**Kick-off: open driverless electric shuttle for eight people**

Visitors to large campuses, parks and pedestrian quarters need a lift over the last kilometre. Operators there want a small open-sided shuttle that drives itself among people on foot. We plan to build 20 a year.

**Service**
- Eight people, 600 kg in all, at up to 20 km/h.
- Six hours a day at a mean draw of 1.7 kW. Nominal 48 V supply. No one plugs in a lead.
- Outdoors all year, on setts and dropped kerbs.
- Full, it starts on a 12 % ramp, keeps 20 km/h on 5 %, and stays put on 12 % if power fails.

**Room**
- At most 4.0 m long, 2.2 m wide and 2.7 m high with its sides closed; 1,800 kg full.
- It turns inside a circle of 10 m between walls.
- At least 100 mm under it when full.
- Step from the road no higher than 400 mm. Boarding from either side, through at least 1.0 m clear.
- Stops keep 2 m free beside the shuttle. Nothing that opens may reach further.

**Safety**
- Any passenger can stop it. From 20 km/h on the level it is at rest within 8 m, gently enough for people standing.
- The closed sides hold a push outward of 1 kN at hip height and 0.5 kN at leg height. They can be opened by hand without power.
- If it meets a post at 3 km/h, full, the post must not reach wheels or electrical boxes.
- Staff can switch it off from the road with the sides closed, and can release it for towing.

**Must fit**
- Our stock wheels: 15 x 5.5J with 175/65 R15 tyres, four M12 x 1.5 bolts on a 100 mm circle.
- The operator's screen: VESA 100, M4.

Layout, materials, processes and suppliers are open.

The designer's answer:

### What the ramps and the setts ask for

I allow 1,000 kg empty, so 1,600 kg full. On 12 % the wheels must push 1,600 x 9.81 x (0.119 + 0.015) = 2.1 kN. At the tyre's 305 mm radius that is 640 N m. Holding 20 km/h on 5 %, with some air drag, takes about 1.1 kN, or 330 N m and 6 kW. For setts and kerbs I design the structure for a 3 g bump.

### A floor between the axles, not over them

The tyres are 610 mm tall, so a floor above them breaks the 400 mm step at once. The floor therefore lies between two axles 2,360 mm apart, at 345 mm, with a 2 mm mat on it. The passengers' benches go over the end bodywork, close to the axles: three people on each, and two standing between.

The battery could sit under the benches, but drives, steering and dampers fill that space. It goes under the floor, in trays below the two main rails. The lowest point is the charging coil, 136 mm above the road.

Each rail is 100 x 50 x 3 steel tube. Taken as a beam between the axles at 3 g, the pair sees 3 x (1.8 kN x 0.68 m + 1.8 kN x 0.445 m) = 6.1 kN m. That gives about 165 MPa at the trays' bolt holes, against 355 at yield.

### Turning inside ten metres

With front steering alone, the inner wheel would need about 42 degrees of lock to keep the far corner inside the circle. With both axles steered, about 21 degrees would do; the racks give 26.6. The middle of the shuttle then runs on 1,180 / tan 26.6 + 690 = 3,050 mm, and its outermost corner on 4.3 m. The two ends can be alike, so they share tools and jigs.

Turning two loaded wheels at standstill takes about 190 N m each, with the wheels free to roll round their pivots. Over a 125 mm arm the rack needs 3.0 kN. At full lock the inner wheel's arm shrinks to about 58 mm, and the need rises to 4.6 kN. The worm gear motor gives 66 N m, 114 at peak, on a pinion of 19 mm radius: 3.5 kN rated and 6.0 kN peak. Full lock at standstill is therefore a short-time duty.

### Wishbones that repeat

Eight wishbones of one pattern, 350 mm long, are welded from 30 mm square tube and swing on 20 mm spindles. A coil-over stands on each upper one, between two lugs added there. The spring gives 112 N/mm, which the 0.67 lever ratio turns into 50 N/mm at the wheel. From half load to full load the shuttle sinks 14 of its 50 mm of bump travel. At 3 g a damper carries 355 kg x 3 x 9.81 / 0.672 = 15.5 kN. A 50 x 50 x 4 tube between two bulkheads takes it: over 360 mm that is 1.4 kN m, or about 190 MPa against 355.

### One motor and one reducer

Hub motors would need over 300 N m in each rear wheel, beside brake and steering. One 7 kW motor behind a 17:1 transaxle needs 40 N m for the 12 % ramp and has 60. At the wheels that is 970 N m at peak and 360 rated. A spring-applied 45 N m brake on the motor's tail holds 45 x 17 = 765 N m, where 12 % asks for 570. It has a latching hand release for towing.

### Steel carries, plastic covers

At 40 of most shells a year I vacuum form ASA, which stands sunlight and needs no paint. Hand-laid glass fibre would be stiffer, but the shells need no strength because a steel frame stands behind them. Forming asks for draft, generous rounds and shapes that leave the tool. The nose tucks under, so its chin is a separate piece. Where a shell is screwed to the frame, its holes for M5 are 8 mm, because the plastic grows with heat.

The passenger ring stands on steel stubs and legs whose spigots pass through the plastic, so steel bears on steel. Frames are sawn tube and laser-cut plate, welded in jigs, which suits 20 a year. The exposed hoops and door frames are stainless.

### One door a side

A sliding door 1.46 m long has nowhere to go: only about 0.7 m of straight flank lies beside the opening. Two leaves would halve the sweep but double the hinges, motors and locks. A single door swings out 90 degrees. Its beam ends 1.80 m from the hinge and reaches 1.75 m beyond the side.

The door weighs about 28 kg. On a 12 % ramp it needs 24 N m against gravity and some 17 N m to get moving; the gear motor gives 50. Its clutch slips at 70 N m, about 50 N at the free edge, so a hand can open the door without power once the bolt's knob is drawn.

The free end sags 6 mm. The striker therefore rides up an acetal ramp onto a rest, and slots set rest and lock 6 mm up or down.

### Supply, leads and stopping

Four 51.8 V, 52 Ah modules hold 10.8 kWh. A 3.3 kW coil under the front axle charges them. Power leads run outside the right main rail and signal leads mostly outside the left. They pass windows in the bulkheads, and those for the ring rise through grommets. Brake hoses and wheel sensor leads have free loops for steering and bump.

Four stop buttons are wired straight to a safety relay. It cuts traction and brakes all four wheels at 0.3 g, while the steering stays alive. Laser scanners at the corners watch ahead and behind. Two more watch the flanks, and a door moves only while its sweep is clear.

### Building it and getting back in

The centre frame is welded first. Each axle module is built aside and bolted on with eight M10 screws. Batteries, floor, end shells, ring, doors, canopy and wheels follow. Four screws drop a chin and bare the boxes in the nose. The middle floor lifts off the battery terminals. A bench unscrews and slides up the canopy's posts.

### Against the brief

- **Eight people, 600 kg:** main rails and towers are calculated; the whole is to be tested.
- **20 km/h:** 3,000 rpm / 17 gives 20.3 km/h on an unloaded tyre. A loaded tyre rolls some 3 % less, which gives 19.7: just missed. The motor must be cleared for 3,060 rpm, then tested.
- **Six hours at 1.7 kW:** this takes 10.2 of 10.8 kWh, with almost no reserve. It relies on topping up at stops: cells aged to 80 % lack 1.6 kWh, half an hour on the coil. The operator must be asked for pads and that time. To be tested.
- **48 V, no plug:** met.
- **Outdoors, on setts and kerbs:** to be tested.
- **Ramps:** met by calculation for starting and holding. 5 % at speed takes 330 of the rated 360 N m on an estimated mass: not shown until that is weighed, and a stronger motor may be needed.
- **Size:** met, at 3.56 x 1.92 x about 2.4 m.
- **Full mass:** 1,500 to 1,600 kg estimated; to be weighed.
- **Turning circle:** met, 8.6 m.
- **Clearance when full:** 122 mm on round tyres. Their flattening under load may take some 20 mm of that, which leaves hardly any margin; to be tested, and the spring collars screwed up if it falls short.
- **Step:** met, about 360 mm at its highest, when the shuttle is empty.
- **Entrance:** met on the left, with about 1.2 m between lock and open door. Missed by 12 mm on the right, where the extinguisher's lever leaves 0.99 m; turning the bottle in its clip gives 1.01 m, but the clip needs a stop to keep it so.
- **Reach of the open door:** met, 1.75 m.
- **Any passenger can stop it:** met from the seats, with a button at each end of both benches. From the middle of the floor they are 1.1 m away, beyond arm's length, so people standing need one of their own.
- **Stop within 8 m:** 5.2 m at 0.3 g, about 7 m with 0.3 s of delay; to be tested. Gentle enough for people standing: missed, since 0.3 g is too hard for them without a grab rail. Hand straps must hang from the canopy's hoops, within reach of short people too; the hoops must be checked for people's weight on the straps, and the stop be tested with people holding them.
- **Push on the sides:** the bolt holds 9 kN. The guard is in doubt: 0.5 kN on its lowest tube puts 185 N m on two stubs, 120 MPa if shared but 240 on one alone, against 205 at yield. Stubs and frame must be worked out for the worst spot; the whole door is to be tested.
- **Post at 3 km/h:** missed at the corners. The bumper beam ends 600 mm from the middle, and only plastic stands before the tyres, which begin at 692 and end level with the chin's side. The beam must go on round both corners to beyond the tyres' outer sides, in a wider chin and clear of the tyres at full lock; its bracing, and its cover for a tyre turned outward, have to be worked out, and it adds weight. In front of the beam, to be tested.
- **Opening by hand, switching off from the road:** met, with about 50 N on the door and the switches 0.5 m in from the side.
- **Release for towing:** missed in part. The drive's brake has a hand release, but the steering's brakes have none, so without power the wheels stay at the angle where they stopped. Each steering motor needs a hand release on its brake and a way to wind the wheels straight by hand, both worked out together with the steering's and the wheels' movement; towing is then to be tested.
- **Wheels and screen:** met.

Of three weak spots I accept only the last. People standing have no grab rail. The guard under each door leaves openings some 310 mm high, through which staff reach the switches but a small child could climb. Upright bars must fill them, spaced to stop a child yet let an arm through to the switches, and the gaps between the guard's ends and the end shells must be made as narrow; the door's sag and drive have to be worked out again with their weight. The long door needs its lock set to suit its sag.

### Still open: handholds, door guards, corners and towing

The model that follows has none of these four changes yet. All four hold up its release: the first two keep people from harm, and the brief asks for the others. The extinguisher, too, is still drawn with its lever in the way, and the stop button for people standing is missing.

design.py (build123d, millimetres) builds the pieces and their assembly, and ends with product, the parts list, where each made piece names the folder of its shop programs. Its other words: bodies: what moves as one, the first standing still; joins: how the copies of a body hold; joints: a tree, each at 0 in the pose drawn; stops: copies that meet at the end of a range; loops: pins that close a linkage; couples: gears, screws, belts and cables; rolls: how it runs on the floor; springs: their two ends; cables: drawn only; order: each copy with the way it comes from, and how far; show: about six seconds of the product at work; along: threaded on before the wire is fixed; bends: pressed aside as the other moves; carries: the load of its use; yearly: how many are made in a year; spec: the ratings, loads, sizes and flows of such a product; drives: what moves each axis; tools: tool points with their payload. Part 1 of 5:

FILE: design.py
"""X runs across to the right, y forward and z up. The two ends are alike, so each is laid out as the
front one and turned half round for the rear."""

import functools
import math
from collections import defaultdict, namedtuple

from build123d import *


X, Y, Z = Vector(1, 0, 0), Vector(0, 1, 0), Vector(0, 0, 1)
BASE = (Align.CENTER, Align.CENTER, Align.MIN)
SIDES = (1, -1)

# ---------------------------------------------------------------- main sizes
WHEELBASE, TRACK, TYRE_R = 2360, 1560, 305
AXLE_Y, AXLE_Z = WHEELBASE / 2, TYRE_R
FLOOR_Z = 345  # the end shells stand on this level, and the sills end at it
SHELL = 4
BOND = 0.2
T2, T3, T5, T6, T8, T13, T16 = 1.9, 3.04, 4.76, 6.35, 7.94, 12.7, 15.88  # stock sheet and plate

# End shell and chin
POD_HALF, POD_END, POD_CROWN, POD_CORNER = 868, 1778, 4100, 160  # plan at floor level
POD_LEAN, POD_DRAFT, POD_EDGE = 8, 2, 35
DECK_Z, DECK_FLAT_Y, DECK_R = 735, 1230, 1600
WALL_FOOT_Y, WALL_LEAN, WALL_R = 770, 20, 300  # the wall that faces the cabin
TOE_Z, TOE_R, TOE_GAP, TOE_SCREW_Z = 385, 80, 0.5, 360  # its upright foot
BRACKET_Y, BRACKET_SCREW = 1560, 32  # a bonded bracket under the deck, on each side of the nose
ARCH_R, ARCH_Z = 355, 300
CHIN_Z, CHIN_R, CHIN_GAP = 175, 70, 2  # the chin tucks under, so it is formed apart and screwed on
RECESS_Z0, RECESS_Z1, RECESS_HALF, RECESS_FLARE = 206, 438, 392, 19  # its floor is a panel of its own
HATCH_HALF, HATCH_Z0, HATCH_Z1, HATCH_LAP, HATCH_T = 320, 450, 660, 50, 3
HATCH_SCREW_X, HATCH_SCREW_Z = 295, (475, 625)
BLISTER_AT, BLISTER_R, BLISTER_RISE, BLISTER_FOOT, BLISTER_EDGE = (165, 460), 95, 20, 50, 8  # on the hatch, over the steering motor
SWITCH_AT, SWITCH_HOLE, SWITCH_NOTCH = (-460, 480), 22.5, 3.2  # IEC 60947-5-1; the key switch at the front, the battery isolator at the rear

# Lamp panels
LAMP_X0, LAMP_X1, LAMP_Z0, LAMP_Z1, LAMP_RAKE = 463, 817, 387, 629, 14  # the opening in the shell
LAMP_LAP, LAMP_WALL, LAMP_FLOOR_Y = 12, 3, 1648
RED_AT, RED_FLOOR_R, RED_FLARE = (596, 516), 56, 33
CLEAR_AT, CLEAR_FLOOR_R, CLEAR_FLARE = (694, 563), 37, 20
DOT_CENTRE, DOT_R, DOT_FIRST, DOT_STEP, DOTS = (590, 592), 187, -62.5, 10.5, 5
LAMP_STEM, DOT_STEM = 12, 12

# Ring
RING_HALF, RING_END, RING_CROWN, RING_CORNER = 958, 1652, 9000, 200  # plan at the seam
RING_Z0, RING_SEAM_Z, RING_TOP, RING_DRAFT, RING_EDGE = 900, 1270, 1332, 1.2, 28  # the seam lies under the top round
RING_Y0, DOOR_GAP = 750, 8
SEAM_GAP, SEAM_WEB, CUSHION = 1.7, 2, 4  # the cap lies on a rubber strip, and is screwed to its rail through rubber washers
STEP_IN, STEP_COVE, STEP_EDGE, STEP_SCREW_Z = 38, 9, 12, 1313
BAND_HALF, BAND_END, BAND_Z0, BAND_CHAMFER, BAND_DRAFT, BAND_EDGE, BAND_COVE = 822, 1434, 785, 138, 2, 20, 18
DARK_Z0, DARK_Z1, DARK_Y0, DARK_T, DARK_CORNER = 980, 1228, 1392, 2, 15
WELL_HALF, WELL_BACK, WELL_DRAFT, WELL_CORNER, WELL_EDGE, SEAT_EDGE, BENCH_TOP = 730, 1200, 5, 100, 25, 50, 1305  # the bench
SEAT_Z, DOOR_HALF, DOOR_TOP_X, DOOR_BOTTOM_X = 833, RING_Y0 - DOOR_GAP, 857, 888
STEP_SCREW_X, STEP_SCREW_Y, DOOR_SCREW_PITCH = (0, 380, 750, 915), (816, 1144), 300
BLOCK_AT, BLOCK_Z0, BLOCK, BLOCK_L, BLOCK_WALL, WINDOW_L, WINDOW_H = (854, 1515), 780, 120, 177, 3, 140, 96  # corner blocks
FLANK_X, FLANK_Z, FLANK_BODY, FLANK_SCREW = -755, 763, 70, 15  # a flank's scanner looks out between the guard loop and the door's beam

# Sill
SILL_X0, SILL_X, SILL_HALF, SILL_Z0 = 783, 822, 838, 140
LIP_X, LIP_HALF, LIP_Z0, LIP_RAKE, SILL_DRAFT, SILL_EDGE, SILL_COVE = 863, 812, 276, 40, 3, 10, 4
SILL_SCREW_PITCH, SILL_SCREW_Z = 440, 316
TREAD_X, TREAD = 825, (50, 1540, 0.8)  # grit tape along the step's edge

# Canopy
HOOP_X, POST_Y, HOOP_D, HOOP_WALL = 365, 1295, 48.3, 2
HOOP_TOP, HOOP_CROWN, HOOP_BEND = 2302, 11000, 150
EDGE_Z, EDGE_HALF, EDGE_END, EDGE_CROWN, EDGE_CORNER, EDGE_D = 2173, 892, 1695, 3800, 90, 40
RIB_Y, RIB_D, RIB_WALL, RIB_NOTCH, LIGHT_WALL = (395, 1160), 35, 3, 1.5, 1.5  # a rib bears 750 N hung on the canopy's edge
CLOTH = 1.2
FOOT, FOOT_HOLES, FOOT_GAP = 120, 42, 5  # the hoops' feet

# Door
HINGE_X, HINGE_Y, DOOR_SWING = 912, 670, 90
SKIN_END = 715  # what is hard stays 25 from the ring through the whole swing; a white rubber lip goes on to the seam
BEAM_Z, BEAM_H, BEAM_Y0, BEAM_Y1 = 830, 120, -1127, 760
GUARD_X, GUARD_TOP, GUARD_BOTTOM, GUARD_TOP_Y, GUARD_BOTTOM_Y, GUARD_D, GUARD_BEND = 790, 742, 400, 815, 665, 30, 60
HANGER_Y, GUARD_STUB_D, GUARD_STUB_L = 480, 25, 18  # the loop hangs on two short stubs, with daylight between it and the beam
DOOR_TUBE, DOOR_RAIL_Z, STILE_Y = 30, (918.3, 1309), (-705, 595)
LUG_Z, LOCK_X, LOCK_Z, LOCK_SET = (962, 1250), 860, 1080, 6  # the lock and the door's rest are set up or down by LOCK_SET
DOOR_PANEL_Y, DOOR_PAD_Y = (-660, 610), -15

# Cabin
LEG_X, LEG_Y, LEG_D = HOOP_X, 735, 48.3
EXTINGUISHER_AT, EXTINGUISHER_D, EXTINGUISHER_H = (690, -525), 85, 340
MAT_T, MAT_GAP, MAT_HOLE = 2, 2, 13  # slip-resistant rubber flooring, class R11; the floor's screws stay bare
PAD_L, PAD_W, PAD_BOARD, PAD_FOAM, PAD_SCREWS = 1240, 330, 12, 25, (520, 80)
SEAT_PAD_Y, BACK_PAD_Z, STOP_AT, CAMERA_Z, CAMERA_BASE = 935, 1100, (900, 1200), 1105, 120
LID_Y, LID_L, LID_W, LID_LAP = 1365, 580, 280, (28, 25)  # over the electronics behind each bench
LID_SCREWS, GASKET, GASKET_SET = [(x, side * 127) for x in (-276, -92, 92, 276) for side in SIDES], 3, 2.1

# Wheel
TYRE_W, RIM_R, RIM_LIP_R, RIM_HALF, SPOKES, SPOKE_W, WHEEL_PCD = 175, 190.5, 208, 84, 6, 32, 100

# Frames
BAY, RAIL_X, RAIL_H, BEARER_H, BEARER_PITCH, FLOOR_HALF = 180, 250, 100, 80, 360, 782
RAIL_Z = FLOOR_Z - T5 - BEARER_H - RAIL_H / 2
INNER_Y, OUTER_Y = AXLE_Y - BAY, AXLE_Y + BAY  # the bulkheads' faces, with the axle's bay between them
TOWER_X, TOWER_Z, TOWER, STUB_Y, RISER_Y, RISER_D = HOOP_X, 665, 50, 1215, 1172, 60
BUMPER_Y, BUMPER_HALF, BUMPER_Z = 1625, 600, CHIN_Z + SHELL + TOWER / 2
CHEEK_X, NOSE_Z, BUSH_HOLE = 315, BUMPER_Z + TOWER / 2, 20
RING_TUBE, CROSS_W, JAMB_Y, RING_FRAME_END, RING_RAIL, RING_RAIL_Z = 40, 80, 765, 1408, 25, 1311.5
STATION_PITCH, STATION_HOLES, NOSE_PLATE_Y, SHELF_Y = 210, (80, 90), 1485, 1302  # the boxed units have the same four holes
BACKUP_AT, BACKUP_BODY, BACKUP_SCREWS = (-166, 28), (151, 130), [(-84, 0), (84, 0)]  # the backup battery wears, so it stands right under a lid
BOARD_L, BOARD_W, BOARD_T, BOARD_HOLES, STANDOFF = 140, 100, 2, (65, 45), 10
CASE_X, CASE_SIZE, CASE_FLOOR, CASE_SCREWS, ENTRY_HOLE = 24, (180, 140, 70), 10, (82, 62), 16  # the board's sealed case
BOARD_PLUGS = {
    "supply": (-61, 30.5), "front": (2, 42), "rear": (36, 42), "relay": (-61, -26), "ethernet": (0, -34),
    "traction": (57, -37), "steering": (57, -16), "body": (57, 5),
}

# Suspension and steering
PIVOT_X, ARM, ARM_Z, TRAVEL = 340, 350, 123, 50  # the wishbones lie ARM_Z above and below the axle
KINGPIN_X, UPRIGHT_X, STUD = PIVOT_X + ARM, 730, 33  # a ball joint's centre stands STUD off its lug
SPINDLE_D, PIVOT, PIVOT_L, BUSH_FLANGE, END_PLAY, ARM_LEG, ARM_SPLAY = 20, 36, 44, 1.5, 0.3, 30, 27.5
SHIM, SPOT_FACE = 2, 1  # each shim is picked from 1 to 3 thick, to suit the welded bay
VENT_D = 4  # vents a wishbone's tubes for welding, and drains them
NOSE_L, NOSE_T, NOSE_R, BALL_SEAT = 70, 32, 30, 40
SWING = round(math.degrees(math.asin(TRAVEL / ARM)), 1)
EYE, EYE_IN, EYE_W = 33, 42, 27  # the damper's eye stands EYE off its tube, EYE_IN inboard of the kingpin
EYE_SLEEVE, EYE_PLAY = (12.1, 20), 1  # the bolt pinches the sleeve, EYE_W long, between the lugs; the lined eye turns on the sleeve
SPRING_WIRE, SPRING_D, SPRING_COILS, SPRING_FREE, SPRING_L, SPRING_SEAT = 15, 100, 7.5, 245, 208, 45  # 112 N/mm; with eight aboard, 14 of the 50 of bump are used
HUB_L, HUB_HOLES, HUB_PILOT, CALIPER_HOLES, DISC_R, DISC_HAT = 63, 38, 72, (78, 48), 125, 6
STEER_ARM, STEER_IN, RACK_D, RACK_TRAVEL, RACK_SPARE = 125, 80, 25, 44, 2  # both axles steer: 26.6 degrees inside, 18.4 outside
MODULE, TEETH, BACKLASH, RACK_GAPS = 2, 19, 0.15, 25
RATIO, MOTOR_AT, TORQUE_AT = 17, (55, 175), (-40, -53)  # transaxle: its motor and its third mount, from the axle


# ---------------------------------------------------------------- features that many pieces share
Bore = namedtuple("Bore", "at along d depth kind", defaults=["drilled"])  # or blind, reamed, chamfered, countersunk, tapped, blind tapped
Cut = namedtuple("Cut", "axis section length holes mitres", defaults=[(), (0, 0)])  # a sawn length, about its middle
Sheet = namedtuple("Sheet", "face t radius flanges holes")
Flange = namedtuple("Flange", "start end height before after", defaults=[0, 0])  # on an edge that has the face on its left; its flat may be longer than its bend
PITCH = {3: 0.5, 4: 0.7, 5: 0.8, 6: 1, 8: 1.25, 10: 1.5, 12: 1.75, 14: 2, 16: 2}
CLEAR = {3: 3.4, 4: 4.5, 5: 5.5, 6: 6.6, 8: 9, 10: 11, 12: 13.5}
PANEL_HOLE = 8  # for M5, with room for the plastic to grow
NUT_HOLE = {5: 7, 6: 9, 10: 13}  # for flush rivet nuts
LEAD_IN = 0.5  # the chamfer at the mouth of a fit
RELIEF = 2  # beside a bend


def sin(degrees):
    return math.sin(math.radians(degrees))


def cos(degrees):
    return math.cos(math.radians(degrees))


def tan(degrees):
    return math.tan(math.radians(degrees))


def core_d(d):
    return round(d - PITCH[d] + 0.01, 1)


def sunk_head(clearance):
    return round(2.04 * clearance, 1)  # ISO 10642, ISO 15065


def mouth_d(hole):
    return {"reamed": hole.d + 2 * LEAD_IN, "chamfered": hole.d + 2 * LEAD_IN, "countersunk": sunk_head(hole.d)}.get(hole.kind)


def bore(holes):
    """Cuts holes in the part that is being built. A blind thread has its core hole three pitches deeper."""
    for hole in holes:
        with Locations(Plane(hole.at, z_dir=hole.along)):
            with Locations((0, 0, -1)):
                Cylinder(hole.d / 2, hole.depth + 1, align=BASE, mode=Mode.SUBTRACT)
            if hole.kind == "blind tapped":
                Cylinder(core_d(hole.d) / 2, hole.depth + 3 * PITCH[hole.d], align=BASE, mode=Mode.SUBTRACT)
            if mouth_d(hole):
                Cone(mouth_d(hole) / 2, hole.d / 2, (mouth_d(hole) - hole.d) / 2, align=BASE, mode=Mode.SUBTRACT)


def through(points, d, t, kind="drilled"):
    """Holes through a plate that lies on z = 0."""
    return [Bore((x, y, t), -Z, d, t, kind) for x, y in points]


def nut_seat(at, along, d=5):
    """For a flush rivet nut in a thin wall."""
    return Bore(at, along, NUT_HOLE[d], 6, "chamfered")


def ring_of(r, count, first=0):
    return [(r * cos(first + k * 360 / count), r * sin(first + k * 360 / count)) for k in range(count)]


def mirrored(points):
    return [*points, *[(-x, y) for x, y in points[::-1]]]


def outline(points, radius=0):
    with BuildSketch() as sketch:
        with BuildLine():
            if radius:
                FilletPolyline(*points, radius=radius, close=True)
            else:
                Polyline(*points, close=True)
        make_face()
    return sketch.sketch


def lug_outline(foot, eye, r):
    """From a straight foot between two points, by tangents to a round end about the eye."""
    def touch(point, hand):
        away = Vector(point) - Vector(eye)
        return Vector(eye) + away.normalized().rotate(Axis.Z, hand * math.degrees(math.acos(r / away.length))) * r

    tip = Vector(eye) + (Vector(eye) - (Vector(foot[0]) + Vector(foot[1])) / 2).normalized() * r
    with BuildSketch() as sketch:
        with BuildLine():
            Polyline(touch(foot[0], -1), *foot, touch(foot[1], 1))
            ThreePointArc(touch(foot[1], 1), tip, touch(foot[0], -1))
        make_face()
    return sketch.sketch


def flat(sketch, t, holes=()):
    with BuildPart() as plate:
        extrude(sketch, t, Z)
        bore(holes)
    return plate.part


def flange_outline(sheet, flange):
    """Its flat, with x along the edge and y on from the bend."""
    length, height = math.dist(flange.start, flange.end), flange.height - sheet.radius - sheet.t
    with BuildSketch() as leg:
        Rectangle(length, height / 2, align=Align.MIN)
        with Locations((-flange.before, RELIEF)):
            RectangleRounded(flange.before + length + flange.after, height - RELIEF, 5, align=Align.MIN)
    return leg.sketch


def folded(sheet):
    """A sheet on z = 0, with its flanges bent up square."""
    outside = sheet.radius + sheet.t
    with BuildPart() as piece:
        extrude(sheet.face, sheet.t, Z)
        for flange in sheet.flanges:
            start, edge = Vector(flange.start), Vector(flange.end) - Vector(flange.start)
            out = edge.normalized().cross(Z)
            with BuildSketch(Plane(start + Z * outside, x_dir=out, z_dir=-edge)):
                Circle(outside)
                Circle(sheet.radius, mode=Mode.SUBTRACT)
                Rectangle(outside, outside, align=(Align.MIN, Align.MAX), mode=Mode.INTERSECT)
            extrude(amount=-edge.length)
            extrude(Plane(start + Z * outside + out * sheet.radius, x_dir=edge, z_dir=out) * flange_outline(sheet, flange), sheet.t, out)
        bore(sheet.holes)
    return piece.part


def turned(profile, holes=()):
    """A round piece along z, from the corners (r, z) of its half section."""
    with BuildPart() as piece:
        revolve(Plane.XZ * outline(profile), Axis.Z)
        bore(holes)
    return piece.part


def stepped(*steps, start=0, inside=0):
    """The half section of steps (diameter, as far as z), with a bore of the diameter inside."""
    points, z = [(inside / 2, start)], start
    for d, end in steps:
        points += [(d / 2, z), (d / 2, end)]
        z = end
    return points + [(inside / 2, z)]


def box_tube(w, h, wall):
    return {"type": "box", "w": w, "h": h, "wall": wall, "r": 2 * wall}


def round_tube(d, wall):
    return {"type": "tube", "d": d, "wall": wall}


def stock_section(section):
    kind = section["type"]
    with BuildSketch() as sketch:
        if kind == "box":
            RectangleRounded(section["w"], section["h"], section["r"])
            offset(amount=-section["wall"], mode=Mode.SUBTRACT)
        elif kind == "tube":
            Circle(section["d"] / 2)
            Circle(section["d"] / 2 - section["wall"], mode=Mode.SUBTRACT)
        elif kind == "angle":
            Rectangle(section["w"], section["wall"], align=Align.MIN)
            Rectangle(section["wall"], section["h"], align=Align.MIN)
        elif kind == "hex":
            RegularPolygon(section["af"] / 2, 6, major_radius=False)
        else:
            Rectangle(section["w"], section["h"])
    return sketch.sketch


def sawn(cut):
    across = {"X": Plane.YZ, "Y": Plane.ZX, "Z": Plane.XY}[cut.axis]
    with BuildPart() as piece:
        extrude(across * stock_section(cut.section), cut.length / 2 + (60 if any(cut.mitres) else 0), across.z_dir, both=True)
        if any(cut.mitres):
            for end, mitre in zip((-1, 1), cut.mitres):
                split(bisect_by=Plane(across.z_dir * end * cut.length / 2, z_dir=(across.x_dir * tan(mitre) - across.z_dir) * end))
        bore(cut.holes)
    return piece.part


def grid(a, b):
    return [(i * a, j * b) for i in SIDES for j in SIDES]


def grid_corners(w, h):
    return [(-w / 2, -h / 2), (w / 2, -h / 2), (w / 2, h / 2), (-w / 2, h / 2)]


def bowed_plan(half, end, crown, corner, back=0, flare=0):
    """Plan of one end: straight sides from y = back, round corners, and a front bowed on the radius crown."""
    turn = math.degrees(math.asin((half - corner) / (crown - corner)))
    side_x, side_y = half - corner + corner * cos(flare), end - crown + (crown - corner) * cos(turn) + corner * sin(flare)
    back_x = side_x + (side_y - back) * tan(flare)
    tx, ty = crown * sin(turn), end - crown + crown * cos(turn)
    with BuildSketch() as plan:
        with BuildLine():
            Polyline((-side_x, side_y), (-back_x, back), (back_x, back), (side_x, side_y))
            RadiusArc((side_x, side_y), (tx, ty), -corner)
            ThreePointArc((tx, ty), (0, end), (-tx, ty))
            RadiusArc((-tx, ty), (-side_x, side_y), -corner)
        make_face()
    return plan.sketch


def on_bow(x, half, end, crown, corner):
    """The point of such a plan at x, and its outward normal."""
    corner_y = end - crown + math.sqrt((crown - corner) ** 2 - (half - corner) ** 2)
    on_crown = abs(x) <= crown * (half - corner) / (crown - corner)
    centre, radius = (Vector(0, end - crown), crown) if on_crown else (Vector(math.copysign(half - corner, x), corner_y), corner)
    normal = Vector(x - centre.X, math.sqrt(radius**2 - (x - centre.X) ** 2)) / radius
    return centre + normal * radius, normal


def level_edges(part, z):
    return part.edges().filter_by(lambda e: all(abs(e.position_at(t).Z - z) < 0.01 for t in (0, 0.5, 1)))


# ---------------------------------------------------------------- end shell
# Each *_body(w) is the solid that lies w inside the skin; a shell is one such body less another.
def pod_plan(z, w=0):
    rise = z - FLOOR_Z
    return POD_HALF - rise * tan(POD_DRAFT) - w, POD_END - rise * tan(POD_LEAN) - w / cos(POD_LEAN), POD_CROWN - w, POD_CORNER - w


def pod_skirt(w):
    with BuildPart() as skirt:
        loft([Plane.XY.offset(z) * bowed_plan(*pod_plan(z, w), back=600) for z in (FLOOR_Z - 20, DECK_Z + 20)], ruled=True)
    return skirt.part


WALL_NORMAL = Vector(0, -cos(WALL_LEAN), sin(WALL_LEAN))
WALL_ROUND_Z = DECK_Z - WALL_R
WALL_ROUND_Y = WALL_FOOT_Y + (WALL_ROUND_Z - FLOOR_Z) * tan(WALL_LEAN) + WALL_R / cos(WALL_LEAN)


def on_wall(x, z):
    """The point of the cabin wall at that height, and its outward normal."""
    if z < WALL_ROUND_Z + WALL_R * sin(WALL_LEAN):
        return Vector(x, WALL_FOOT_Y + (z - FLOOR_Z) * tan(WALL_LEAN), z), WALL_NORMAL
    rise = (z - WALL_ROUND_Z) / WALL_R
    normal = Vector(0, -math.sqrt(1 - rise**2), rise)
    return Vector(x, WALL_ROUND_Y, WALL_ROUND_Z) + normal * WALL_R, normal


def pod_hump(w):
    """The side view, drawn across the whole width."""
    low, fall = FLOOR_Z - 40, 22
    toe = on_wall(0, TOE_Z)[0] + Vector(0, w, 0).rotate(Axis.X, -(WALL_LEAN + POD_DRAFT) / 2) / cos((WALL_LEAN - POD_DRAFT) / 2)
    knee = (WALL_ROUND_Y - (WALL_R - w) * cos(WALL_LEAN), WALL_ROUND_Z + (WALL_R - w) * sin(WALL_LEAN))
    nose = (DECK_FLAT_Y + (DECK_R - w) * sin(fall), DECK_Z - DECK_R + (DECK_R - w) * cos(fall))
    with BuildPart() as hump:
        with BuildSketch(Plane.YZ):
            with BuildLine():
                foot = (toe.Y - (toe.Z - low) * tan(POD_DRAFT), low)
                Polyline(nose, (nose[0], low), foot)
                FilletPolyline(foot, (toe.Y, toe.Z), knee, radius=TOE_R - w)
                RadiusArc(knee, (WALL_ROUND_Y, DECK_Z - w), WALL_R - w)
                Line((WALL_ROUND_Y, DECK_Z - w), (DECK_FLAT_Y, DECK_Z - w))
                RadiusArc((DECK_FLAT_Y, DECK_Z - w), nose, DECK_R - w)
            make_face()
        extrude(amount=RING_HALF, both=True)
    return hump.part


@functools.cache
def pod_body(w):
    with BuildPart() as body:
        add(pod_skirt(w))
        add(pod_hump(w), mode=Mode.INTERSECT)
        brow = body.edges().filter_by(lambda e: e.position_at(0.5).Z > FLOOR_Z and abs(e.tangent_at(0.5).X) < 0.9999 + (e.position_at(0.5).Y > POD_END - 200))
        fillet(brow.filter_by(lambda e: abs(e.tangent_at(0.5).Z) < 0.97), POD_EDGE - w)
    return body.part


def lamp_opening(side):
    """Seen from the end: round toward the middle, raked at the corner."""
    r = (LAMP_Z1 - LAMP_Z0) / 2
    with BuildSketch() as opening:
        with BuildLine():
            Polyline([(side * x, z) for x, z in ((LAMP_X0 + r, LAMP_Z0), (LAMP_X1 - LAMP_RAKE, LAMP_Z0), (LAMP_X1, LAMP_Z1), (LAMP_X0 + r, LAMP_Z1))])
            ThreePointArc((side * (LAMP_X0 + r), LAMP_Z1), (side * LAMP_X0, LAMP_Z0 + r), (side * (LAMP_X0 + r), LAMP_Z0))
        make_face()
        fillet(opening.vertices().filter_by(lambda v: abs(v.X) > LAMP_X1 - r), 6)
    return opening.sketch


def recess_opening():
    foot = RECESS_HALF + (RECESS_Z1 - RECESS_Z0) * tan(RECESS_FLARE)
    with BuildSketch() as opening:
        Polygon((-foot, RECESS_Z0), (foot, RECESS_Z0), (RECESS_HALF, RECESS_Z1), (-RECESS_HALF, RECESS_Z1), align=None)
        fillet(opening.vertices(), 12)
    return opening.sketch


HATCH_PLANE = Plane(on_wall(0, (HATCH_Z0 + HATCH_Z1) / 2)[0], x_dir=X, z_dir=(0, -cos(POD_LEAN), -sin(POD_LEAN)))  # square to the end face


def hatch_opening():
    with BuildSketch(HATCH_PLANE) as opening:
        RectangleRounded(2 * (HATCH_HALF - HATCH_LAP), HATCH_Z1 - HATCH_Z0 - 1.3 * HATCH_LAP, 20)
    return opening.sketch


HATCH_SEATS = [on_wall(side * HATCH_SCREW_X, z) for side in SIDES for z in HATCH_SCREW_Z]
HATCH_HOLES = [Bore(point + normal * HATCH_T, -normal, CLEAR[5], 6) for point, normal in HATCH_SEATS]
TOE_PLANE = Plane(  # the inside of the foot, at the height of its screws
    (0, on_wall(0, TOE_Z)[0].Y - (TOE_Z - TOE_SCREW_Z) * tan(POD_DRAFT) + SHELL / cos(POD_DRAFT), TOE_SCREW_Z), x_dir=X, z_dir=(0, -cos(POD_DRAFT), sin(POD_DRAFT)))
TOE_HOLES = [Bore(TOE_PLANE.from_local_coords((side * RAIL_X, 0, SHELL)), -TOE_PLANE.z_dir, PANEL_HOLE, 7) for side in SIDES]
SWITCH_PLANE = Plane(on_wall(*SWITCH_AT)[0], x_dir=X, z_dir=WALL_NORMAL)
END_SHELL_HOLES = [
    *TOE_HOLES,
    *[Bore(SWITCH_PLANE.from_local_coords((0, y)), -WALL_NORMAL, d, 7) for y, d in ((SWITCH_HOLE / 2, SWITCH_NOTCH), (0, SWITCH_HOLE))],
    *[nut_seat(point, -normal) for point, normal in HATCH_SEATS],
    *[Bore((side * TOWER_X, STUB_Y, DECK_Z), -Z, 50, 7) for side in SIDES],
    Bore((0, RISER_Y, DECK_Z), -Z, RISER_D, 7),
]


def make_end_shell():
    with BuildPart() as shell:
        add(pod_body(0))
        add(pod_body(SHELL), mode=Mode.SUBTRACT)
        split(bisect_by=Plane.XY.offset(FLOOR_Z + TOE_GAP))
        with Locations([(side * POD_HALF, AXLE_Y, ARCH_Z) for side in SIDES]):
            Cylinder(ARCH_R, 200, rotation=(0, 90, 0), mode=Mode.SUBTRACT)
        for opening in (lamp_opening(1), lamp_opening(-1), recess_opening()):
            extrude(Plane.XZ.offset(-POD_END - 10) * opening, 240, -Y, mode=Mode.SUBTRACT)
        extrude(hatch_opening(), 100, both=True, mode=Mode.SUBTRACT)
        bore(END_SHELL_HOLES)
    return shell.part


def under_deck(y, gap):
    """The point that lies gap under the deck's inside, and the deck's outward normal."""
    r = DECK_R - SHELL - gap
    normal = Vector(0, y - DECK_FLAT_Y, math.sqrt(r**2 - (y - DECK_FLAT_Y) ** 2)) / r
    return Vector(0, DECK_FLAT_Y, DECK_Z - DECK_R) + normal * r, normal


BRACKET_SECTION, BRACKET_L = {"type": "angle", "w": 50, "h": 50, "wall": 3}, 40
SHELL_BRACKET = Cut("Z", BRACKET_SECTION, BRACKET_L, [Bore((BRACKET_SECTION["wall"], BRACKET_SCREW, 0), -X, PANEL_HOLE, BRACKET_SECTION["wall"])])


def make_shell_bracket():
    return sawn(SHELL_BRACKET)


@functools.cache
def chin_body(w):
    with BuildPart() as body:
        top = FLOOR_Z + 10
        grown = 10 * tan(POD_DRAFT) - w
        extrude(Plane.XY.offset(top) * bowed_plan(POD_HALF + grown, POD_END + grown, POD_CROWN + grown, POD_CORNER + grown, back=1300 + w), -(top - CHIN_Z - w), taper=POD_DRAFT)
        fillet(level_edges(body, CHIN_Z + w), CHIN_R - w)
    return body.part


CHIN_Y0 = AXLE_Y + round(math.sqrt(ARCH_R**2 - (FLOOR_Z - ARCH_Z) ** 2))
CHIN_HOLES = [Bore((side * x, BUMPER_Y, CHIN_Z), Z, PANEL_HOLE, 7) for x in (150, 550) for side in SIDES]


def make_chin():
    with BuildPart() as chin:
        add(chin_body(0))
        add(chin_body(SHELL), mode=Mode.SUBTRACT)
        split(bisect_by=Plane.XY.offset(FLOOR_Z - CHIN_GAP), keep=Keep.BOTTOM)
        split(bisect_by=Plane((0, CHIN_Y0, 0), z_dir=Y))
        extrude(Plane.XZ.offset(-POD_END - 10) * recess_opening(), 120, -Y, mode=Mode.SUBTRACT)
        bore(CHIN_HOLES)
    return chin.part


@functools.cache
def recess_body(w):
    """The middle of the end face, from the chin's tuck to above the opening."""
    inset = SHELL + BOND + w
    with BuildPart() as body:
        add(pod_skirt(inset).split(Plane.XY.offset(FLOOR_Z)))
        add(chin_body(inset).split(Plane.XY.offset(FLOOR_Z), Keep.BOTTOM))
    return body.part


RECESS_PANEL = [(485, RECESS_Z0 - LAMP_LAP), (485, 260), (RECESS_HALF + LAMP_LAP, RECESS_Z1 + LAMP_LAP)]  # cut back beside the lamp panels


def make_recess_panel():
    trim = Plane.XZ.offset(-POD_END) * outline(mirrored(RECESS_PANEL))
    with BuildPart() as panel:
        add(recess_body(0))
        add(recess_body(LAMP_WALL), mode=Mode.SUBTRACT)
        extrude(trim, 120, -Y, mode=Mode.INTERSECT)
    return panel.part


def hatch_body(out):
    """The cabin wall with the hatch's blister, a ball's cap that falls back to the wall along its foot."""
    centre, r = on_wall(*BLISTER_AT)[0], (BLISTER_R**2 + BLISTER_RISE**2) / (2 * BLISTER_RISE)
    foot = WALL_NORMAL.rotate(Axis.X, BLISTER_FOOT)
    with BuildPart() as blister:
        with Locations(Plane(centre + WALL_NORMAL * (BLISTER_RISE - r), x_dir=-WALL_NORMAL, z_dir=X)):
            Sphere(r + out)
        split(bisect_by=Plane(centre + foot * out, z_dir=-foot))
        fillet(blister.faces().filter_by(GeomType.PLANE).edges(), BLISTER_EDGE + out)
        split(bisect_by=Plane(centre - WALL_NORMAL * SHELL, z_dir=WALL_NORMAL))
        add(pod_hump(-out))
    return blister.part


def make_hatch():
    with BuildPart() as hatch:
        add(hatch_body(HATCH_T))
        add(hatch_body(0), mode=Mode.SUBTRACT)
        with Locations((0, WALL_FOOT_Y, HATCH_Z0)):
            Box(2 * HATCH_HALF, 600, HATCH_Z1 - HATCH_Z0, align=BASE, mode=Mode.INTERSECT)
        bore(HATCH_HOLES)
    return hatch.part


@functools.cache
def lamp_body(w, side):
    with BuildPart() as body:
        add(pod_skirt(SHELL + BOND + w))
        for (x, z), floor_r, flare in ((RED_AT, RED_FLOOR_R, RED_FLARE), (CLEAR_AT, CLEAR_FLOOR_R, CLEAR_FLARE)):
            r = floor_r + w * tan(45 - flare / 2)
            with Locations(Plane((side * x, LAMP_FLOOR_Y - w, z), x_dir=-Z, z_dir=Y)):
                Cone(r, r + 120 * tan(flare), 120, align=BASE, mode=Mode.SUBTRACT)
    return body.part


def on_lamp_panel(x, z):
    point, normal = on_bow(x, *pod_plan(z, SHELL + BOND))
    return point + Z * z, (normal + Z * (normal.Y * tan(POD_LEAN) + abs(normal.X) * tan(POD_DRAFT))).normalized()


def dot_seats(side):
    angles = [DOT_FIRST + k * DOT_STEP for k in range(DOTS)]
    return [on_lamp_panel(side * (DOT_CENTRE[0] + DOT_R * cos(a)), DOT_CENTRE[1] + DOT_R * sin(a)) for a in angles]


def lamp_holes(side):
    stems = [Bore((side * x, LAMP_FLOOR_Y, z), -Y, LAMP_STEM + 0.5, 8) for x, z in (RED_AT, CLEAR_AT)]
    return stems + [Bore(point, -normal, DOT_STEM + 0.2, 8) for point, normal in dot_seats(side)]


def lamp_panel(side):
    with BuildPart() as panel:
        add(lamp_body(0, side))
        add(lamp_body(LAMP_WALL, side), mode=Mode.SUBTRACT)
        with Locations((side * (LAMP_X0 + LAMP_X1) / 2, POD_END, (LAMP_Z0 + LAMP_Z1) / 2)):
            Box(LAMP_X1 - LAMP_X0 + 2 * LAMP_LAP, 600, LAMP_Z1 - LAMP_Z0 + 2 * LAMP_LAP, mode=Mode.INTERSECT)
        bore(lamp_holes(side))
    return panel.part


def make_right_lamp_panel():
    return lamp_panel(1)


def make_left_lamp_panel():
    return lamp_panel(-1)


# ---------------------------------------------------------------- sill
SILL_ROOT = SILL_X0 - 10


@functools.cache
def sill_body(w):
    """Skirt and lip, drawn out from the floor's edge."""
    root, top = SILL_ROOT, FLOOR_Z - w
    with BuildPart() as body:
        with BuildSketch(Plane.YZ.offset(root)) as skirt:
            with Locations((0, (top - 24 + SILL_Z0 + w) / 2)):
                RectangleRounded(2 * (SILL_HALF - w), top - 24 - SILL_Z0 - w, 16 - w)
        extrude(amount=SILL_X - w - root, taper=SILL_DRAFT)
        fillet(body.faces().sort_by(Axis.X)[-1].edges(), SILL_EDGE - w)
    with BuildPart() as lip:
        with BuildSketch(Plane.YZ.offset(root)) as outline:
            Polygon((-LIP_HALF, FLOOR_Z), (LIP_RAKE - LIP_HALF, LIP_Z0), (LIP_HALF - LIP_RAKE, LIP_Z0), (LIP_HALF, FLOOR_Z), align=None)
            fillet(outline.vertices(), 16)
            if w:
                offset(amount=-w)
        extrude(amount=LIP_X - w - root, dir=X, taper=SILL_DRAFT)
        fillet(lip.faces().sort_by(Axis.X)[-1].edges(), SILL_EDGE - w)
        bare = lip.part
        add(body.part)
        crease = new_edges(body.part, bare, combined=lip.part).filter_by(lambda e: e.center().X > root + 1)
        fillet(crease, SILL_COVE + w)
    return lip.part


SILL_HOLES = [Bore((LIP_X, (k - 1.5) * SILL_SCREW_PITCH, SILL_SCREW_Z), -X, PANEL_HOLE, 7) for k in range(4)]


def make_sill():
    with BuildPart() as sill:
        add(sill_body(0))
        add(sill_body(SHELL), mode=Mode.SUBTRACT)
        split(bisect_by=Plane.YZ.offset(SILL_X0))
        bore(SILL_HOLES)
    return sill.part


# ---------------------------------------------------------------- ring
def ring_plan(inset):
    return RING_HALF - inset, RING_END - inset, RING_CROWN - inset, RING_CORNER - inset


@functools.cache
def ring_wall(w):
    top = RING_SEAM_Z + 10
    with BuildPart() as wall:
        extrude(Plane.XY.offset(top) * bowed_plan(*ring_plan(w - 10 * tan(RING_DRAFT)), back=RING_Y0 - 140 + w), -(top - RING_Z0 - w), taper=RING_DRAFT)
        fillet(level_edges(wall, RING_Z0 + w), RING_EDGE - w)
    return wall.part


@functools.cache
def tub_body(w):
    with BuildPart() as band:
        with BuildSketch(Plane.XY.offset(RING_Z0 + 10)) as plan:
            corner = [(BAND_HALF, RING_Y0 - 70), (BAND_HALF, BAND_END - BAND_CHAMFER), (BAND_HALF - BAND_CHAMFER, BAND_END)]
            Polygon(*corner, *[(-x, y) for x, y in corner[::-1]], align=None)
            fillet(plan.vertices(), 40)
            if w:
                offset(amount=-w)
        extrude(amount=-(RING_Z0 + 10 - BAND_Z0 - w), taper=BAND_DRAFT)
        fillet(level_edges(band, BAND_Z0 + w), BAND_EDGE - w)
        add(ring_wall(w))
        shoulder = band.faces().filter_by(Axis.Z).filter_by_position(Axis.Z, RING_Z0 - 1, RING_Z0 + SHELL + 1)[0]
        fillet(shoulder.inner_wires()[0].edges(), BAND_COVE + w)
    return band.part


CAP_T, SPIGOT_D = 12, 30
LEG_RISE = BAND_Z0 - CAP_T - FLOOR_Z - T5
RING_SEATS_Y = (LEG_Y + LEG_RISE * tan(WALL_LEAN), STUB_Y)  # where the ring stands on the legs and the stubs
BLOCK_SCREWS = [(-150, -46), (-22, 46)]
SCANNER_AT, SCANNER_STUDS = (-BLOCK_L / 2, 8, 6), [(-45, -22), (45, -22), (0, 22)]  # in its block, which is only a cover


def block_plane(side):
    """The floor of a corner block: x runs outward along it, and is 0 at its end."""
    return Plane((side * BLOCK_AT[0], BLOCK_AT[1], BLOCK_Z0), x_dir=(side, 1, 0), z_dir=Z)


def scanner_plane(side):
    """A scanner's underside; it looks along y."""
    x, y, z = SCANNER_AT
    return Plane(block_plane(side).from_local_coords((x, side * y, z)), x_dir=block_plane(side).x_dir * side, z_dir=Z)


BLOCK_HOLES = [Bore(block_plane(side).from_local_coords((x, side * y, BLOCK + SHELL)), -Z, CLEAR[5], 7) for side in SIDES for x, y in BLOCK_SCREWS]
FLANK_Y = STUB_Y - (RING_TUBE + FLANK_BODY) / 2
TUB_GROMMETS = [(0, RISER_Y), (FLANK_X, FLANK_Y)]
RING_TUB_HOLES = [
    *BLOCK_HOLES,
    *[Bore(scanner_plane(side).from_local_coords((x, y, BLOCK + SHELL - SCANNER_AT[2])), -Z, 16, 7) for side in SIDES for x, y in SCANNER_STUDS],
    *[Bore((side * 600, SHELF_Y, BAND_Z0), Z, 8, 7) for side in SIDES],  # drains
    *[Bore((side * HOOP_X, y, BAND_Z0), Z, SPIGOT_D + 3, 7) for side in SIDES for y in RING_SEATS_Y],
    *[Bore(block_plane(side).from_local_coords((-BLOCK_L - 2, 0, BLOCK / 2 + 10)), -block_plane(side).x_dir, 20, 9) for side in SIDES],
    *[Bore((k * CAMERA_BASE / 2, RING_END - 3, CAMERA_Z), -Y, 50, 9) for k in (-1, 0, 1)],
    *[Bore((x, y, BAND_Z0), Z, RISER_D, 7) for x, y in TUB_GROMMETS],
]


def make_ring_tub():
    with BuildPart() as tub:
        add(tub_body(0))
        add(tub_body(SHELL), mode=Mode.SUBTRACT)
        split(bisect_by=Plane.XY.offset(RING_SEAM_Z), keep=Keep.BOTTOM)
        split(bisect_by=Plane((0, RING_Y0, 0), z_dir=Y))
        bore(RING_TUB_HOLES)
    return tub.part


def dark_body(out):
    """Its ends stand open by the draft, on a thicker bed of adhesive."""
    with BuildPart() as body:
        extrude(Plane.XY.offset(RING_SEAM_Z) * bowed_plan(*ring_plan(-out), back=DARK_Y0 - 40, flare=RING_DRAFT), DARK_Z0 - 30 - RING_SEAM_Z, taper=RING_DRAFT)
    return body.part


def make_dark_window():
    with BuildPart() as panel:
        add(dark_body(BOND + DARK_T))
        add(dark_body(BOND), mode=Mode.SUBTRACT)
        with BuildSketch(Plane.YZ):
            with Locations((DARK_Y0, DARK_Z0)):
                RectangleRounded(400, DARK_Z1 - DARK_Z0, DARK_CORNER, align=Align.MIN)
        extrude(amount=1100, both=True, mode=Mode.INTERSECT)
    return panel.part


@functools.cache
def bench_body(out):
    """The hollow of the bench, and out more all round."""
    with BuildPart() as body:
        with BuildSketch(Plane.XY.offset(RING_TOP)):
            with Locations((0, (WELL_BACK + RING_Y0 - 170) / 2)):
                RectangleRounded(2 * (WELL_HALF + out), WELL_BACK - RING_Y0 + 170 + 2 * out, WELL_CORNER + out)
        extrude(amount=SEAT_Z - out - RING_TOP, taper=WELL_DRAFT)
        fillet(level_edges(body, SEAT_Z - out), SEAT_EDGE + out)
    return body.part


@functools.cache
def cap_body(w):
    """The ring's top with its step. Its inner skirt laps over the bench."""
    low, ledge, back, top = RING_SEAM_Z - 15 - w, RING_SEAM_Z + RING_EDGE - w, RING_Y0 - 320, RING_TOP - w
    skirt, step = w - (RING_SEAM_Z - low) * tan(RING_DRAFT), STEP_IN + w - (STEP_SCREW_Z - ledge) * tan(RING_DRAFT)
    with BuildPart() as body:
        extrude(Plane.XY.offset(low) * bowed_plan(*ring_plan(skirt), back=back + skirt), ledge - low, taper=RING_DRAFT)
        fillet(level_edges(body, ledge), RING_EDGE - w)
        extrude(Plane.XY.offset(ledge) * bowed_plan(*ring_plan(step), back=back + step), top - ledge, taper=RING_DRAFT)
        fillet(level_edges(body, top), STEP_EDGE - w)
        fillet(body.faces().filter_by(Axis.Z).filter_by_position(Axis.Z, ledge - 0.1, ledge + 0.1)[0].inner_wires()[0].edges(), STEP_COVE + w)
        add(bench_body(w - SHELL - BOND), mode=Mode.SUBTRACT)
        fillet(body.faces().sort_by(Axis.Z)[-1].inner_wires()[0].edges(), WELL_EDGE - w)
    return body.part


def step_seats():
    """The row of screws round the ring: points, and the way that each goes in."""
    bow = [on_bow(x, *ring_plan(STEP_IN)) for x in sorted({side * x for x in STEP_SCREW_X for side in SIDES})]
    straight = [(Vector(side * (RING_HALF - STEP_IN), y), X * side) for side in SIDES for y in STEP_SCREW_Y]
    return [(point + Z * STEP_SCREW_Z, -normal * cos(RING_DRAFT) - Z * sin(RING_DRAFT)) for point, normal in bow + straight]


def well_fall(z):
    return (RING_TOP - z) * tan(WELL_DRAFT)


SEAT_PLANE = Plane((0, SEAT_PAD_Y, SEAT_Z), x_dir=X, z_dir=Z)
BACK_PLANE = Plane((0, WELL_BACK - well_fall(BACK_PAD_Z), BACK_PAD_Z), x_dir=X, z_dir=(0, -cos(WELL_DRAFT), sin(WELL_DRAFT)))
STOP_PLANES = [Plane((side * (WELL_HALF - well_fall(STOP_AT[1])), *STOP_AT), x_dir=Y, z_dir=(-side * cos(WELL_DRAFT), 0, sin(WELL_DRAFT))) for side in SIDES]
STEP_HOLES = [Bore(point, way, PANEL_HOLE, 7) for point, way in step_seats()]
RING_CAP_HOLES = STEP_HOLES + [nut_seat((x, LID_Y + y, RING_TOP), -Z) for x, y in LID_SCREWS]
LID_HOLES, VESA_HOLES = through(LID_SCREWS, PANEL_HOLE, T3), through(grid(50, 50), CLEAR[4], T3)  # VESA 100
BENCH_HOLES = [
    *[Bore(plane.from_local_coords(point), -plane.z_dir, CLEAR[5], 7) for plane in (SEAT_PLANE, BACK_PLANE) for point in grid(*PAD_SCREWS)],
    *[Bore(plane.origin, -plane.z_dir, 22.5, 7) for plane in STOP_PLANES],
]


def lid_window():
    return outline(grid_corners(LID_L - 2 * LID_LAP[0], LID_W - 2 * LID_LAP[1]), 20)


def foot_outline(out=0):
    return outline(grid_corners(FOOT + 2 * out, FOOT + 2 * out), 10 + out)


def cap_windows():
    with BuildSketch() as windows:
        with Locations([(side * HOOP_X, POST_Y) for side in SIDES]):
            add(foot_outline(FOOT_GAP))
        with Locations((0, LID_Y)):
            add(lid_window())
    return windows.sketch


def make_ring_cap():
    with BuildPart() as cap:
        add(cap_body(0))
        add(cap_body(SHELL), mode=Mode.SUBTRACT)
        split(bisect_by=Plane.XY.offset(RING_SEAM_Z + SEAM_GAP))
        split(bisect_by=Plane((0, RING_Y0, 0), z_dir=Y))
        extrude(Plane.XY.offset(RING_TOP) * cap_windows(), 10, -Z, mode=Mode.SUBTRACT)
        bore(RING_CAP_HOLES)
    return cap.part


def lid_outline():
    return outline(grid_corners(LID_L, LID_W), 15)


def make_service_lid():
    return flat(lid_outline(), T3, LID_HOLES + VESA_HOLES + through([(0, 0)], BUSH_HOLE, T3))


def make_lid_gasket():  # closed-cell foam
    return flat(lid_outline() - lid_window(), GASKET, through(LID_SCREWS, PANEL_HOLE, GASKET))


def make_foot_seal():  # closed-cell foam
    return flat(foot_outline(FOOT_GAP + 1) - foot_outline(-1), SHELL)


def make_bench():
    with BuildPart() as bench:
        add(bench_body(SHELL))
        add(bench_body(0), mode=Mode.SUBTRACT)
        split(bisect_by=Plane.XY.offset(BENCH_TOP), keep=Keep.BOTTOM)
        split(bisect_by=Plane((0, RING_Y0, 0), z_dir=Y))
        bore(BENCH_HOLES)
    return bench.part


def door_section(w, root):
    """The ring's profile as the door carries it on, filled in as far as x = root."""
    low_x, step_x, ledge = RING_HALF - (RING_SEAM_Z - RING_Z0) * tan(RING_DRAFT), RING_HALF - STEP_IN, RING_SEAM_Z + RING_EDGE
    outer = [(root, RING_Z0 - (low_x - root) * tan(RING_DRAFT)), (low_x, RING_Z0), (RING_HALF + RING_EDGE * tan(RING_DRAFT), ledge), (step_x, ledge), (step_x, RING_TOP), (root, RING_TOP + (step_x - root) * tan(RING_DRAFT))]
    with BuildSketch(Plane.XZ) as section:
        with BuildLine():
            FilletPolyline(*outer, radius=(RING_EDGE, RING_EDGE, STEP_COVE, STEP_EDGE))
            Line(outer[-1], outer[0])
        make_face()
        if w:
            offset(amount=-w)
    return section.sketch


DOOR_SKIN_HOLES = [Bore((RING_HALF - STEP_IN, k * DOOR_SCREW_PITCH, STEP_SCREW_Z), -X, PANEL_HOLE, 7) for k in range(-2, 3)]


def door_wall(outer, inner, start, stop):
    """A length of the door's profile, between two depths under its face."""
    with BuildPart() as wall:
        extrude(Pos(0, start, 0) * (door_section(outer, DOOR_TOP_X - 20) - door_section(inner, DOOR_TOP_X - 20)), stop - start, Y)
        split(bisect_by=Plane.YZ.offset(DOOR_TOP_X))
        with Locations((DOOR_TOP_X, 0, RING_Z0)):
            Box(2 * (DOOR_BOTTOM_X - DOOR_TOP_X), 2 * DOOR_HALF, 40, mode=Mode.SUBTRACT)
    return wall.part


def make_door_skin():
    with BuildPart() as skin:
        add(door_wall(0, SHELL, -DOOR_HALF, SKIN_END))
        bore(DOOR_SKIN_HOLES)
    return skin.part


# ---------------------------------------------------------------- canopy
def bent_path(corners, radii):
    with BuildLine() as path:
        FilletPolyline(*corners, radius=radii)
    return path.wire()


def bent_tube(path, d, wall, holes=()):
    with BuildPart() as tube:
        with BuildSketch(Plane(path @ 0, z_dir=path % 0)):
            Circle(d / 2)
            Circle(d / 2 - wall, mode=Mode.SUBTRACT)
        sweep(path=path)
        bore(holes)
    return tube.part


FOOT_Z = RING_TOP - SHELL
HOOP_SLOPE, EDGE_BOW, RIB_STRAIGHT, RIB_SHORT = 5.4, 11, 80, 11
COPE, COPE_SHIFT = 0.5, 0.2  # a cope is sawn so much over its tube, and so far off its centre that the tube lies in it
HOOP_PEAK = HOOP_TOP + HOOP_CROWN * (1 / cos(HOOP_SLOPE) - 1)
EDGE_PEAK = EDGE_END + EDGE_CROWN * (1 / cos(EDGE_BOW) - 1)


def hoop_path():
    """Drawn flat: x along the shuttle, y up."""
    shoulder = HOOP_PEAK - POST_Y * tan(HOOP_SLOPE)
    return bent_path([(POST_Y, FOOT_Z + T8), (POST_Y, shoulder), (0, HOOP_PEAK), (-POST_Y, shoulder), (-POST_Y, FOOT_Z + T8)], (HOOP_BEND, HOOP_CROWN, HOOP_BEND))


def make_hoop():
    return bent_tube(hoop_path(), HOOP_D, HOOP_WALL)


def edge_corners(out=0):
    half, peak = EDGE_HALF + out, EDGE_PEAK + out / cos(EDGE_BOW)
    return [(half, peak - half * tan(EDGE_BOW)), (0, peak), (-half, peak - half * tan(EDGE_BOW))], (EDGE_CORNER + out, EDGE_CROWN + out, EDGE_CORNER + out)


def edge_path():
    corners, radii = edge_corners()
    return bent_path([(EDGE_HALF, 0), *corners, (-EDGE_HALF, 0)], radii)


def make_edge_tube():
    return bent_tube(edge_path(), EDGE_D, LIGHT_WALL)


def rib_crown(slope):
    return (EDGE_HALF / cos(slope) - RIB_STRAIGHT) / tan(slope)


def on_hoop(y):
    """The height of a hoop's centre line, and how steeply it falls."""
    fall = min(math.degrees(math.asin(y / HOOP_CROWN)), HOOP_SLOPE)
    return HOOP_TOP - HOOP_CROWN * (1 - cos(fall)) - (y - HOOP_CROWN * sin(fall)) * tan(fall), fall

@functools.cache
def rib_slope(y):
    """The slope at a rib's ends with which its notches lie on the hoops."""
    (hoop_z, fall), slope = on_hoop(y), 15
    for _ in range(30):
        r = rib_crown(slope)
        lean = math.degrees(math.asin(HOOP_X / r))
        wanted = hoop_z + ((HOOP_D + RIB_D) / 2 - RIB_NOTCH) * math.sqrt(1 + tan(fall) ** 2 + tan(lean) ** 2)
        slope += (wanted - (EDGE_Z + EDGE_HALF * tan(slope) - r / cos(slope) + r * cos(lean))) / 12
    return slope


def rib_path(y):
    slope = rib_slope(y)
    end = (EDGE_HALF - RIB_SHORT * cos(slope), RIB_SHORT * sin(slope))
    return bent_path([end, (0, EDGE_HALF * tan(slope)), (-end[0], end[1])], rib_crown(slope))


def rib_notches(y):
    hoop_z, fall = on_hoop(y)
    along = Vector(0, -sin(fall), -cos(fall))
    copes = [Bore((side * (EDGE_HALF + COPE_SHIFT), 0, RIB_D / 2), -Z, EDGE_D + COPE, RIB_D) for side in SIDES]
    return copes + [Bore(Vector(side * HOOP_X, hoop_z - EDGE_Z) - along * RIB_D / 2, along, HOOP_D + 0.2, RIB_D) for side in SIDES]


def make_middle_rib():
    return bent_tube(rib_path(RIB_Y[0]), RIB_D, RIB_WALL, rib_notches(RIB_Y[0]))


def make_end_rib():
    return bent_tube(rib_path(RIB_Y[1]), RIB_D, RIB_WALL, rib_notches(RIB_Y[1]))


def canopy_section(y, slope, out, drop=0):
    lift = EDGE_Z + out / cos(slope) - drop
    corners = [(EDGE_HALF, lift), (0, lift + EDGE_HALF * tan(slope)), (-EDGE_HALF, lift)]
    with BuildSketch(Plane.XZ.offset(-y)) as section:
        with BuildLine():
            FilletPolyline(*corners, radius=rib_crown(slope) + out)
            Polyline(corners[2], (-EDGE_HALF, EDGE_Z - 10), (EDGE_HALF, EDGE_Z - 10), corners[0])
        make_face()
    return section.sketch


@functools.cache
def canopy_body(out):
    """All that lies under the cloth, out beyond the tubes: a slab round the edge tube, and flat-drawn bays over the ribs."""
    r, rib = EDGE_D / 2 + out, RIB_D / 2 + out
    with BuildPart() as slab:
        with BuildSketch(Plane.XY.offset(EDGE_Z - EDGE_D - out)):
            with BuildLine():
                corners, radii = edge_corners(r)
                FilletPolyline(*corners, *[(-x, -y) for x, y in corners], radius=radii * 2, close=True)
            make_face()
        extrude(amount=EDGE_D + out + r)
        fillet(level_edges(slab, EDGE_Z + r), r)
    with BuildPart() as bays:
        half = [(y + RIB_D / 6 * k, rib_slope(y), rib) for k, y in enumerate(RIB_Y)] + [(EDGE_END - 10, 0.3, rib, 6)]
        loft([canopy_section(-y, *rest) for y, *rest in half[::-1]] + [canopy_section(*row) for row in half], ruled=True)
        split(bisect_by=Plane.XY.offset(EDGE_Z + r - 0.1))
        add(slab.part)
    return bays.part


def make_canopy_skin():
    with BuildPart() as skin:
        add(canopy_body(BOND + CLOTH))
        split(bisect_by=Plane.XY.offset(EDGE_Z - EDGE_D / 2))
        add(canopy_body(BOND), mode=Mode.SUBTRACT)
    return skin.part


FOOT_PLATE_HOLES = through(grid(FOOT_HOLES, FOOT_HOLES), CLEAR[10], T8)


def make_hoop_foot():
    return flat(foot_outline(), T8, FOOT_PLATE_HOLES + through([(0, 0)], 10, T8))


# ---------------------------------------------------------------- centre frame
TRAY_BOLTS_Y, FLOOR_SCREWS_X, LEG_BOLT, HOLDER_SCREW, HOLDER_D = (60, 660), (290, 740), 45, 25, EXTINGUISHER_D + 4
FLOOR_SEAM_X, FLOOR_HATCH_SCREW_X = 265, 240  # the middle of the floor lifts out, over the battery's terminals
SIDE_RAIL_X, SIDE_RAIL_Z = LIP_X - SHELL - BEARER_H / 2, SILL_SCREW_Z - 1
BEARER_Z = FLOOR_Z - T5 - BEARER_H / 2

MAIN_RAIL = Cut("Y", box_tube(RAIL_H, 50, 3), 2 * (INNER_Y - T5 - T13), [nut_seat((0, side * y, -RAIL_H / 2), Z, 10) for side in SIDES for y in TRAY_BOLTS_Y])
BEARER = Cut("X", box_tube(40, BEARER_H, 2), 2 * SIDE_RAIL_X - BEARER_H, [nut_seat((side * x, 0, BEARER_H / 2), -Z) for side in SIDES for x in (FLOOR_HATCH_SCREW_X, *FLOOR_SCREWS_X)])
LEG_NUT_HOLES = [nut_seat((x + d, 0, BEARER_H / 2), -Z, 10) for x in (LEG_X, -LEG_X) for d in (LEG_BOLT, -LEG_BOLT)]
END_BEARER = BEARER._replace(holes=BEARER.holes + LEG_NUT_HOLES)
SIDE_RAIL = Cut("Y", box_tube(40, BEARER_H, 2), 4 * BEARER_PITCH + 80, [nut_seat((BEARER_H / 2, hole.at[1], SILL_SCREW_Z - SIDE_RAIL_Z), -X) for hole in SILL_HOLES])
RAIL_BOLTS = grid(45, 35)
RAIL_PLATE_HOLES = through(RAIL_BOLTS, 10, T13, "tapped")


def make_main_rail():
    return sawn(MAIN_RAIL)


def make_bearer():
    return sawn(BEARER)


def make_end_bearer():
    return sawn(END_BEARER)


def make_side_rail():
    return sawn(SIDE_RAIL)


def make_rail_plate():
    return flat(outline(grid_corners(124, 120), 12), T13, RAIL_PLATE_HOLES + through([(0, 0)], 12, T13))


FLOOR_SCREW_HOLES = through([(x, k * BEARER_PITCH) for x in FLOOR_SCREWS_X for k in range(-2, 3)], CLEAR[5], T5, "countersunk")
FLOOR_HOLES = FLOOR_SCREW_HOLES + [nut_seat((EXTINGUISHER_AT[0] + side * HOLDER_SCREW, EXTINGUISHER_AT[1], T5), -Z) for side in SIDES]


def floor_outline():
    return outline([(FLOOR_SEAM_X + 1, -FLOOR_HALF), (SILL_X0 - 0.5, -FLOOR_HALF), (SILL_X0 - 0.5, FLOOR_HALF), (FLOOR_SEAM_X + 1, FLOOR_HALF)], 3)


def make_floor():
    with BuildPart() as floor:
        extrude(floor_outline(), T5, Z)
        bore(FLOOR_HOLES)
        bore(through([(LEG_X + x, y) for x, y in grid(LEG_BOLT, 2 * BEARER_PITCH)], 12, T5))
    return floor.part


FLOOR_HATCH_HOLES = through([(side * FLOOR_HATCH_SCREW_X, k * BEARER_PITCH) for side in SIDES for k in range(-2, 3)], CLEAR[5], T5, "countersunk")


def floor_hatch_outline():
    return outline(grid_corners(2 * FLOOR_SEAM_X, 2 * FLOOR_HALF), 3)


def make_floor_hatch():
    return flat(floor_hatch_outline(), T5, FLOOR_HATCH_HOLES)


def side_mat(holes=()):
    """The legs' feet stand on the metal, in windows."""
    with BuildSketch() as mat:
        add(floor_outline())
        with Locations([(LEG_X, side * LEG_Y) for side in SIDES]):
            add(leg_foot_outline(MAT_GAP), mode=Mode.SUBTRACT)
    return flat(mat.sketch, MAT_T, [*through([hole.at[:2] for hole in FLOOR_SCREW_HOLES], MAT_HOLE, MAT_T), *holes])


def make_right_mat():
    return side_mat(through([EXTINGUISHER_AT], HOLDER_D + 2 * MAT_GAP, MAT_T))


def make_left_mat():
    return side_mat()


def make_middle_mat():
    return flat(floor_hatch_outline(), MAT_T, through([hole.at[:2] for hole in FLOOR_HATCH_HOLES], MAT_HOLE, MAT_T))


TOE_TAB_HOLES = [nut_seat((0, 0, T3), -Z)]


def make_toe_tab():
    """Stands on a main rail behind the end shell's foot, and bends as the shell grows."""
    foot = (RAIL_Z + RAIL_H / 2 - TOE_SCREW_Z) / cos(POD_DRAFT) + T3 * tan(POD_DRAFT)
    return flat(outline([(-18, foot), (18, foot), (18, 11), (-18, 11)], 3), T3, TOE_TAB_HOLES)


TRAY_W, TRAY_L, TRAY_LIP, TRAY_BEND, MODULE_SCREWS = 600, 700, 45, 8, (170, 110)
TRAY_BOLT_HOLES = through(grid(RAIL_X, (TRAY_BOLTS_Y[1] - TRAY_BOLTS_Y[0]) / 2), CLEAR[10], T5)
TRAY_MODULE_HOLES = through([(x, y + side * BEARER_PITCH / 2) for side in SIDES for x, y in grid(*MODULE_SCREWS)], CLEAR[6], T5)


def make_battery_tray():
    with BuildPart() as tray:
        with BuildSketch(Plane.XZ):
            for inset, mode in ((0, Mode.ADD), (T5, Mode.SUBTRACT)):
                with Locations((0, TRAY_LIP)):
                    RectangleRounded(TRAY_W - 2 * inset, 2 * (TRAY_LIP - inset), TRAY_BEND + T5 - inset, mode=mode)
        extrude(amount=TRAY_L / 2, both=True)
        split(bisect_by=Plane.XY.offset(TRAY_LIP), keep=Keep.BOTTOM)
        bore(TRAY_BOLT_HOLES + TRAY_MODULE_HOLES)
    return tray.part


# ---------------------------------------------------------------- subframe
RACK_Y, RACK_Z = AXLE_Y - STEER_ARM, AXLE_Z + T16 / 2 + STUD
